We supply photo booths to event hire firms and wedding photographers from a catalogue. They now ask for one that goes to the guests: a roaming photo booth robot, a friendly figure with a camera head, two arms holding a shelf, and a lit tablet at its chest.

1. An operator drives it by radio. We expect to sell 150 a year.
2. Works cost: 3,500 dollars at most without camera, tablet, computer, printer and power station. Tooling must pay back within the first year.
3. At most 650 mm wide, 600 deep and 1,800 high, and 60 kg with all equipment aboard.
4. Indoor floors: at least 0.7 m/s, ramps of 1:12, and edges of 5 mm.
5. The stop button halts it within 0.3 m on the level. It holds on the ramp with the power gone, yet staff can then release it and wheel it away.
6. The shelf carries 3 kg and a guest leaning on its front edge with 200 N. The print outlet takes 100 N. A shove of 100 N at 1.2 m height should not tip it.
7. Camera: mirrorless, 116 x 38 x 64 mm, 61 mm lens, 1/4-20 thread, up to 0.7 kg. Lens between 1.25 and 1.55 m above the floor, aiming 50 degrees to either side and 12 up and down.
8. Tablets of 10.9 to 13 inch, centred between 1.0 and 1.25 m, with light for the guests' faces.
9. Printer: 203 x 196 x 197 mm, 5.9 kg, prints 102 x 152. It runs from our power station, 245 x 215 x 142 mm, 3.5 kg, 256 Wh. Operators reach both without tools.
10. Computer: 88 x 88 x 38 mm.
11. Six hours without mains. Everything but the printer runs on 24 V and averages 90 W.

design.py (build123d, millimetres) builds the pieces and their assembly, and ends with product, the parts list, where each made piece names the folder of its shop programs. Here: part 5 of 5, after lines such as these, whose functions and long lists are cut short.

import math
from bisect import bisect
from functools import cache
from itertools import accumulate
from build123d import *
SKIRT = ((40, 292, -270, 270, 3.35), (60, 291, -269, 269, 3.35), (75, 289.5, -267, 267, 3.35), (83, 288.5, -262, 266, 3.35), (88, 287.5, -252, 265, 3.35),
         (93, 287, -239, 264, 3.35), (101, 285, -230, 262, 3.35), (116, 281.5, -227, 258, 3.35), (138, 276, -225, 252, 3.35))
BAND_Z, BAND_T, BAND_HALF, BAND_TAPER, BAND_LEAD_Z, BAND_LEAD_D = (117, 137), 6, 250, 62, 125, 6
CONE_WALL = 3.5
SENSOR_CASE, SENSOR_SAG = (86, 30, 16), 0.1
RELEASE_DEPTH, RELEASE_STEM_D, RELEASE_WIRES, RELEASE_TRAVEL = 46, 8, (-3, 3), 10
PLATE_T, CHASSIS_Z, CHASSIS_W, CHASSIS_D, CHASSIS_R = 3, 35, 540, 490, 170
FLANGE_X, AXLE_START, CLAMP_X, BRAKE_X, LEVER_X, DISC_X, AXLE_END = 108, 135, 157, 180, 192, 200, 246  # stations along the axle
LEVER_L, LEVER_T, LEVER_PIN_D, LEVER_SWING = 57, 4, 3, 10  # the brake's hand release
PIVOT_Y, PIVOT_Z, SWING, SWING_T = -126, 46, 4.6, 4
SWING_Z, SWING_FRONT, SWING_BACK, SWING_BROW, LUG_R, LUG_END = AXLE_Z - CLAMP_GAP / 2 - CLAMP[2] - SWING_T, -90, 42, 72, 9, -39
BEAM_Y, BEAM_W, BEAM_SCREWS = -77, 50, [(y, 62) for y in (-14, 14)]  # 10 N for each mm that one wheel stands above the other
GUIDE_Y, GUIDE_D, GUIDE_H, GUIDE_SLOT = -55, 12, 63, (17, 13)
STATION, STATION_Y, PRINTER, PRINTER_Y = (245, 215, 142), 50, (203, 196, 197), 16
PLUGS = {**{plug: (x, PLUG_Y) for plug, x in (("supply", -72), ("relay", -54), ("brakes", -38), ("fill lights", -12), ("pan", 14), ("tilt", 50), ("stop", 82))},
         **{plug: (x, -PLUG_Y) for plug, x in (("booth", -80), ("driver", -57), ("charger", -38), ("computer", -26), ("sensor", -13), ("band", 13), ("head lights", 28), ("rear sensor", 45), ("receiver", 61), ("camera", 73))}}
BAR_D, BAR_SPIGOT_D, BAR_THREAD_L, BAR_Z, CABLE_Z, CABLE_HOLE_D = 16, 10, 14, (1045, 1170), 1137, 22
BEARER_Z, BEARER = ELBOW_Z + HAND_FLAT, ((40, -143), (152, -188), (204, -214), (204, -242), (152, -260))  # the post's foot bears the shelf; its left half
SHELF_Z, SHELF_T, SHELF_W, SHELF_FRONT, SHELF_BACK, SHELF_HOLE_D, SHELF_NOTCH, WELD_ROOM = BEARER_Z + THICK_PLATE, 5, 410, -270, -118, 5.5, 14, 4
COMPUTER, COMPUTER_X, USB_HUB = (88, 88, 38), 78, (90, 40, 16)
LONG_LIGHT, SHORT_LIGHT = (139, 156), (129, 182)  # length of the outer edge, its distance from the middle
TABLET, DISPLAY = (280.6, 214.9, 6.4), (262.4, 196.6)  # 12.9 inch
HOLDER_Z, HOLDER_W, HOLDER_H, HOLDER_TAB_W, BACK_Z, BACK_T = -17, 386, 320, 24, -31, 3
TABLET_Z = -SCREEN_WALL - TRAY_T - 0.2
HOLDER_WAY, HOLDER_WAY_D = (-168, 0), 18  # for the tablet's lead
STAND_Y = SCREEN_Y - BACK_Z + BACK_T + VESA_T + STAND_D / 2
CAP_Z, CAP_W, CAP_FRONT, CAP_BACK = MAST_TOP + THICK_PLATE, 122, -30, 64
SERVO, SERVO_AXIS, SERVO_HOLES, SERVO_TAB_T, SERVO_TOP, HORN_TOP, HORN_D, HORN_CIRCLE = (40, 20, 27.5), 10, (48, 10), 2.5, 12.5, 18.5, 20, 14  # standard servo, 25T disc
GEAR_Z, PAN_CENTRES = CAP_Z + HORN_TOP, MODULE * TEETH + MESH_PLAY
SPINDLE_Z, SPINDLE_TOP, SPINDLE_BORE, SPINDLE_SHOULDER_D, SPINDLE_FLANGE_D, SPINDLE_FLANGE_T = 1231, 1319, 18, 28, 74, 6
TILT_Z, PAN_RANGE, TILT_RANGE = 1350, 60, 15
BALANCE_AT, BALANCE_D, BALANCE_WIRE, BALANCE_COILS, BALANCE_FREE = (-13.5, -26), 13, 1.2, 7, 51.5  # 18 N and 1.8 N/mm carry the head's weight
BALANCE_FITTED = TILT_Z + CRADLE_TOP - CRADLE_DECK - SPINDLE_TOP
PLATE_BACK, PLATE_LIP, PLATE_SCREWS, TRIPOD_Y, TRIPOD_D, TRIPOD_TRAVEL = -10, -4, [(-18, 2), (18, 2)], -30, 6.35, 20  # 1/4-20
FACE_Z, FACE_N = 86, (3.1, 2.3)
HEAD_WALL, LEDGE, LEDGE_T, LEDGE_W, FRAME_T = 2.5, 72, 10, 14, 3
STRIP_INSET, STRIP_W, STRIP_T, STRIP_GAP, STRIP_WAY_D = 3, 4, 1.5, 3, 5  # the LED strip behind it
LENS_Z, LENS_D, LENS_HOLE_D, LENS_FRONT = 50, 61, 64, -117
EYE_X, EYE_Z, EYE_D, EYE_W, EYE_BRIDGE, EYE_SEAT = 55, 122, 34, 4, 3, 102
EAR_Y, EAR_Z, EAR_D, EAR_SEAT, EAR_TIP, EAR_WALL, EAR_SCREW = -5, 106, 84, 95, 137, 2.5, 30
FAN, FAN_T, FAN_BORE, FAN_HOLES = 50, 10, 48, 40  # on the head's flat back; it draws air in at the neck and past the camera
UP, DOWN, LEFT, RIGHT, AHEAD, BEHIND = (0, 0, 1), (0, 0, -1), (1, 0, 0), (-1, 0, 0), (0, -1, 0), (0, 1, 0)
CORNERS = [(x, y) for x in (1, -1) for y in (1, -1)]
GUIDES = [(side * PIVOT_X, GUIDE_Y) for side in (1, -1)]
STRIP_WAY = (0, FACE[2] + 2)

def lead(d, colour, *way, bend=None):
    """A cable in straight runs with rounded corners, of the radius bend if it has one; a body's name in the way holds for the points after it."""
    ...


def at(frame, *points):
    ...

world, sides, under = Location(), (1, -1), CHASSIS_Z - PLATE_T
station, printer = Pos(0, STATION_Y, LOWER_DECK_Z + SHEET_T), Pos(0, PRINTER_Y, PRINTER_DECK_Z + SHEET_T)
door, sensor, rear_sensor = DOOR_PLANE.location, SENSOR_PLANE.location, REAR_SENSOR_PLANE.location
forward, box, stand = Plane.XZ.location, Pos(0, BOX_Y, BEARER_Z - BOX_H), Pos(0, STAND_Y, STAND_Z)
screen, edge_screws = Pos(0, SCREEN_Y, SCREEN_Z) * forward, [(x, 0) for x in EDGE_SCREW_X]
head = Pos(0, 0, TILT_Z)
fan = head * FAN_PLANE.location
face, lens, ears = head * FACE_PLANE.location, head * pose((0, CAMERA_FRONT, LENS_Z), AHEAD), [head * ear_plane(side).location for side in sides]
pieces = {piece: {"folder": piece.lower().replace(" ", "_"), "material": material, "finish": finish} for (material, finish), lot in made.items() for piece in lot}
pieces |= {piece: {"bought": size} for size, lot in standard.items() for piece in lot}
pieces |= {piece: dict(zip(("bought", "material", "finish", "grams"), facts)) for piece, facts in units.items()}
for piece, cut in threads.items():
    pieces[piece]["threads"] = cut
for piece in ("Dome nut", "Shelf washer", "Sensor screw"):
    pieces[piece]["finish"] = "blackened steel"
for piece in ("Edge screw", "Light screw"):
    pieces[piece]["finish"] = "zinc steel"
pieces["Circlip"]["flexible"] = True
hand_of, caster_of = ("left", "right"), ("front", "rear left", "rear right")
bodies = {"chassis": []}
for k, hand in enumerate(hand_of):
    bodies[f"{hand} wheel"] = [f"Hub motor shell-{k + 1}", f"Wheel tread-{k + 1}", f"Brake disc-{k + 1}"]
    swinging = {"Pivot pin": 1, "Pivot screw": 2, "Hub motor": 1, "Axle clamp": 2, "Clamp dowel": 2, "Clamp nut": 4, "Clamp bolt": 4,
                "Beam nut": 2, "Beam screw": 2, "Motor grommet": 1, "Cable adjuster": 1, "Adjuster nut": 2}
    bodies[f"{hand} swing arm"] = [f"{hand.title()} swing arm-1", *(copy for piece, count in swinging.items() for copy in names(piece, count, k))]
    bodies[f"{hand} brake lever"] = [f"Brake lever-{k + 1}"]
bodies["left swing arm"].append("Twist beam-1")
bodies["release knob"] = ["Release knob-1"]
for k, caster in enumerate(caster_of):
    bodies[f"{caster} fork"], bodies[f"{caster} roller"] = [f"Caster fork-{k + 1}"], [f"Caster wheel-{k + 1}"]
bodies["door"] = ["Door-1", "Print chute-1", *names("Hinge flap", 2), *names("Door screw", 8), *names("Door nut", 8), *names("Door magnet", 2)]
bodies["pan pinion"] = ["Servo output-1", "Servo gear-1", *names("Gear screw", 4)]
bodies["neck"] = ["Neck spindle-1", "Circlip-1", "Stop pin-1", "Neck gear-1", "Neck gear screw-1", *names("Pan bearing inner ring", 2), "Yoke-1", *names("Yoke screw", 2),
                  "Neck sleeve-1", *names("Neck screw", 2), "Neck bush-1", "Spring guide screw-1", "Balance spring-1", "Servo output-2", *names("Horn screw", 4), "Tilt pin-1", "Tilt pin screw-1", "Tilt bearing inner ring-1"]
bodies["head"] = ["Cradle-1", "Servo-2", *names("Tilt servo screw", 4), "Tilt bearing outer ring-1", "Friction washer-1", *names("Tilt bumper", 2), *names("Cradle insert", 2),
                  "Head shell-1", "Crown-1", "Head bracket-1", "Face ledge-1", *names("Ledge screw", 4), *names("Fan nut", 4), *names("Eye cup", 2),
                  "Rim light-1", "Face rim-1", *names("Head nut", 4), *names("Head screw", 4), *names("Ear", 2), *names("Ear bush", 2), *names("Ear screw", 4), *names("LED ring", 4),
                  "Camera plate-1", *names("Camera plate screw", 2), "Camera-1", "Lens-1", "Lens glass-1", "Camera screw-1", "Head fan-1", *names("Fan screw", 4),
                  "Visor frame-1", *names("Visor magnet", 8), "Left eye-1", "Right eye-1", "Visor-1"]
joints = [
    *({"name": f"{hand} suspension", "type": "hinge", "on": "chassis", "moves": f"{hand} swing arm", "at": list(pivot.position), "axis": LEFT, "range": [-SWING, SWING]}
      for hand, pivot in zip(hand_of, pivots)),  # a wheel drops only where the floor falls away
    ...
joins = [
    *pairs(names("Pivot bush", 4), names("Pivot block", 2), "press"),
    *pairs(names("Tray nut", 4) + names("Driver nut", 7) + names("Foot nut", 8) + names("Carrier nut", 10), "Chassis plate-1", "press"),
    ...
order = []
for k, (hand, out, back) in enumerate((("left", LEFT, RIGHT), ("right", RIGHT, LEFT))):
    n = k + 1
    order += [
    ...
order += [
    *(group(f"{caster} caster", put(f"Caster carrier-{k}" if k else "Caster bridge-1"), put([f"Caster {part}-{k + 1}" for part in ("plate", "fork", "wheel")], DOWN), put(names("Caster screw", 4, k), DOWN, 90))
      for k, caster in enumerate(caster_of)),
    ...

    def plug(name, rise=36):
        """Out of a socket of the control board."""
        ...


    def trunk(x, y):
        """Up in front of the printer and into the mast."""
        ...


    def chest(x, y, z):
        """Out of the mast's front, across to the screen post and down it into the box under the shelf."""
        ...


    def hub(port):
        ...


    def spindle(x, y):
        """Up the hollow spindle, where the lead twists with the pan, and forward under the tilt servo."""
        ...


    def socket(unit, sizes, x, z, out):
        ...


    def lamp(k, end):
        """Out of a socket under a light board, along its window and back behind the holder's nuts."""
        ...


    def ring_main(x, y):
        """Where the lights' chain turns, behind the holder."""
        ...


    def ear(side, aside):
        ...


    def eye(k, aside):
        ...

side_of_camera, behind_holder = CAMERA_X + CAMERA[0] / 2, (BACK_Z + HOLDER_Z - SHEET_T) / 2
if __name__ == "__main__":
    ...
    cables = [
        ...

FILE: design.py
        lead(3, "grey", *plug("sensor"), *at(sensor, (PLUGS["sensor"][0], 0, -40), (PLUGS["sensor"][0], 0, -CONE_WALL - SENSOR_SAG - 1 - SENSOR_CASE[2]))),
        lead(3, "grey", *plug("rear sensor"), (150, -95, 225), (150, 170, 225), *at(rear_sensor, (0, 0, -40), (0, 0, -CONE_WALL - SENSOR_SAG - 1 - SENSOR_CASE[2]))),  # beside the power station
        *(lead(1.8, colour, *[(p[0] + x, *p[1:]) for p in (*plug("band"), (8, -188, 241), (0, -188, BAND_LEAD_Z), (0, SKIRT[-2][2], BAND_LEAD_Z))])
          for colour, x in (("red", -1.9), ("green", 0), ("black", 1.9))),
        lead(6, "black", *socket(station, STATION, 90, 100, 75), *socket(printer, PRINTER, 90, 50, 48)[::-1]),
        lead(4, "black", *plug("booth"), *trunk(5, -2), *chest(5, -2, 0), *at(box, (COMPUTER_X - COMPUTER[0] / 2, 20, 22))),
        lead(4, "black", *at(box, (COMPUTER_X - COMPUTER[0] / 2, 10, 10), (USB_HUB[0] / 2 - COMPUTER_X, 10, 10))),  # the supply loops on to the hub
        lead(3.5, "black", *socket(printer, PRINTER, -40, 150, 30), *trunk(-5, -2)[1:], *chest(-5, -2, 0), *hub(2)),
        lead(3.5, "black", *plug("computer"), *trunk(0, -2), *chest(1, -2, -2), *hub(1)),
        lead(3.5, "black", *at(box, (COMPUTER_X - COMPUTER[0] / 2, -10, 10), (USB_HUB[0] / 2 - COMPUTER_X, -10, 10))),
        lead(3, "black", *hub(-1)[::-1], (3, STAND_Y - 1, BEARER_Z - 22), (3, STAND_Y + 4, BEARER_Z + 40), (8, STAND_Y - 4, BAR_Z[0]), (4, STAND_Y, CABLE_Z + 3),
             *at(screen, (4, 3, behind_holder), (HOLDER_WAY[0] - 4, 0, behind_holder - 1), (HOLDER_WAY[0] - 4, 0, TABLET_Z - 3), (-TABLET[0] / 2, 0, TABLET_Z - 3))),
        lead(3, "black", *hub(0)[::-1], *chest(-2, -3, 2)[::-1], *spindle(-2, -2), *at(head, (6, -30, -10), (34, -35, 3), (78, -36, 6), (80, -36, 55), (side_of_camera, -36, 55))),
        lead(3.5, "white", *plug("fill lights"), *trunk(-4, 3), (-4, 3, CABLE_Z + 5), (-4, STAND_Y + 30, CABLE_Z + 5),
             *at(screen, (-4, 2, behind_holder)), *ring_main(0, -1), *lamp(1, -1)[::-1]),
        lead(2.4, "white", *lamp(0, -1), *lamp(2, 1)[::-1]),
        *(lead(2.4, "white", *lamp(k, -1), *at(screen, (side * SHORT_LIGHT[1], 0, BACK_Z + 4)), *lamp(k + 1, 1)[::-1]) for k, side in zip((4, 6), sides)),
        *(lead(2.4, "white", *lamp(k, x), *ring_main(x, y), *lamp(k + 4, y)[::-1]) for k, (x, y) in enumerate(CORNERS)),
        lead(3, "orange", *plug("pan"), *trunk(0, 8), (0, 6, CABLE_Z), (4, PAN_CENTRES, CABLE_Z), (16, PAN_CENTRES, BAR_Z[1]), (16, PAN_CENTRES, CAP_Z - SERVO[2])),
        lead(3, "orange", *plug("tilt"), *trunk(4, 8), *spindle(-3.5, 1.5), *at(head, (-2, -34, -16), (-2, -36, 4), (-2, -SERVO[1] / 2, 4))),
        lead(3, "red", *plug("camera"), *trunk(8, 5), *spindle(2, -2), *at(head, (12, -27, -14), (36, -28, 1), (72, -28, 4), (74, -28, 32), (side_of_camera, -28, 32))),
        lead(3.5, "white", *plug("head lights"), *trunk(4, 3), *spindle(3.5, 1.5), *at(head, (16, -22, -17), (37, -21, -1), (64, -19, 4), (76, EAR_Y - 5, 50)), *ear(1, 1)),
        *(lead(1.2, colour, "head", *ear(1, 1)[::-1], *at(head, (22, 20, FACE_Z + y), (22, 60, FACE_Z + y)), *at(fan, (FAN - 12, y, 3 * FAN_T), (FAN - 14, y, FAN_T / 2), (FAN / 2, y, FAN_T / 2))) for colour, y in (("red", 1), ("black", -1))),
        lead(2.4, "white", "head", *ear(1, -1)[::-1], *at(head, (70, 0, EYE_Z + 10)), *eye(0, 1)),
        lead(2.4, "white", "head", *eye(0, -1)[::-1], *eye(1, 1)),
        lead(2.4, "white", "head", *eye(1, -1)[::-1], *at(head, (-70, 0, EYE_Z + 10)), *ear(-1, -1)),
        *(lead(1, colour, "head", *ear(-1, 1)[::-1], *at(face, (x - 55, 80, 20), (STRIP_WAY[0] + x, STRIP_WAY[1], 40), (STRIP_WAY[0] + x, STRIP_WAY[1] - 1, LEDGE - STRIP_W / 2)))
          for colour, x in (("red", -1), ("green", 0), ("black", 1))),
    ]

    product = {
        "name": "Roaming photo booth robot",
        "yearly": 150,
        "pieces": pieces,
        "bodies": bodies,
        "joins": joins,
        "joints": joints,
        "stops": [{"joint": f"{hand} suspension", "at": end, "between": [f"{hand.title()} swing arm-1", stop]}
                  for k, hand in enumerate(hand_of) for end, stop in ((SWING, f"Spring seat-{k + 1}"), (-SWING, "Chassis plate-1"))]
        + [{"joint": "door", "at": 0, "between": ["Door-1", "Cone back-1"]}],
        "springs": [{"copy": f"Drive spring-{k + 1}", "from": [f"{hand_of[k]} swing arm", [*p, SWING_Z + SWING_T]], "to": ["chassis", [*p, CHASSIS_Z + GUIDE_H]]} for k, p in enumerate(GUIDES)]
        + [{"copy": "Twist beam-1", "from": ["left swing arm", [FLANGE_X, BEAM_Y, BEAM_SCREWS[0][1]]], "to": ["right swing arm", [-FLANGE_X, BEAM_Y, BEAM_SCREWS[0][1]]]},
           {"copy": "Balance spring-1", "from": ["neck", [*BALANCE_AT, SPINDLE_TOP]], "to": ["head", [*BALANCE_AT, SPINDLE_TOP + BALANCE_FITTED]]}],
        "couples": [{"follows": "pan pinion", "drive": "pan", "ratio": -1, "between": ["Servo gear-1", "Neck gear-1"]},
                    *({"follows": f"{hand} brake lever", "drive": "brake release", "ratio": LEVER_SWING / RELEASE_TRAVEL, "cable": True} for hand in hand_of)],
        "drives": [  # wheels: the hub motors' rating, and what the driver's 8 A give; servos: 2.9 N m at stall, a third of it for good
            *({"joint": f"{hand} wheel", "by": [f"Hub motor-{k + 1}", f"Hub motor shell-{k + 1}"], "rated": 4, "peak": 7, "speed": 600, "brake": True} for k, hand in enumerate(hand_of)),
            {"joint": "pan", "by": ["Servo-1", "Servo output-1"], "rated": 0.9, "peak": 2.7, "speed": 60},
            {"joint": "tilt", "by": ["Servo-2", "Servo output-2"], "rated": 1, "peak": 2.9, "speed": 40},
        ],
        "tools": [{"on": "Camera plate-1", "at": [0, TRIPOD_Y, TILT_Z + LENS_Z], "payload_kg": 0.2}],  # a heavier lens than the one drawn
        "rolls": {"along": AHEAD, "wheels": [*([f"{hand} wheel", f"Wheel tread-{k + 1}"] for k, hand in enumerate(hand_of)), *([f"{caster} roller", f"Caster wheel-{k + 1}"] for k, caster in enumerate(caster_of))]},
        "carries": [{"on": ["Shelf-1"], "newtons": 30}],
        "cables": cables,
        "order": order,
        "show": [
            {"move": {"roll": 500}, "seconds": 1.5}, {"move": {"pan": 55, "tilt": -8}, "seconds": 1}, {"move": {"pan": -55, "tilt": -14}, "seconds": 1.5},
            {"move": {"pan": 0, "tilt": 13}, "seconds": 1}, {"light": True, "seconds": 0.6}, {"move": {"roll": 0, "tilt": 0}, "seconds": 1.4},
        ],
        "spec": {"size": [590, 540, 1600], "grams": 40100 + 520 + 680 + 250 + 5900 + 3500, "volts": 24, "watts": 90, "run_hours": 6,
                 "loads": [{"on": "Shelf-1", "newtons": 200, "way": DOWN, "at": [0, SHELF_FRONT + 15, SHELF_Z + SHELF_T]},  # a guest who leans on it
                           {"on": "Print chute-1", "newtons": 100, "way": DOWN}]},  # a hand or a knee
    }
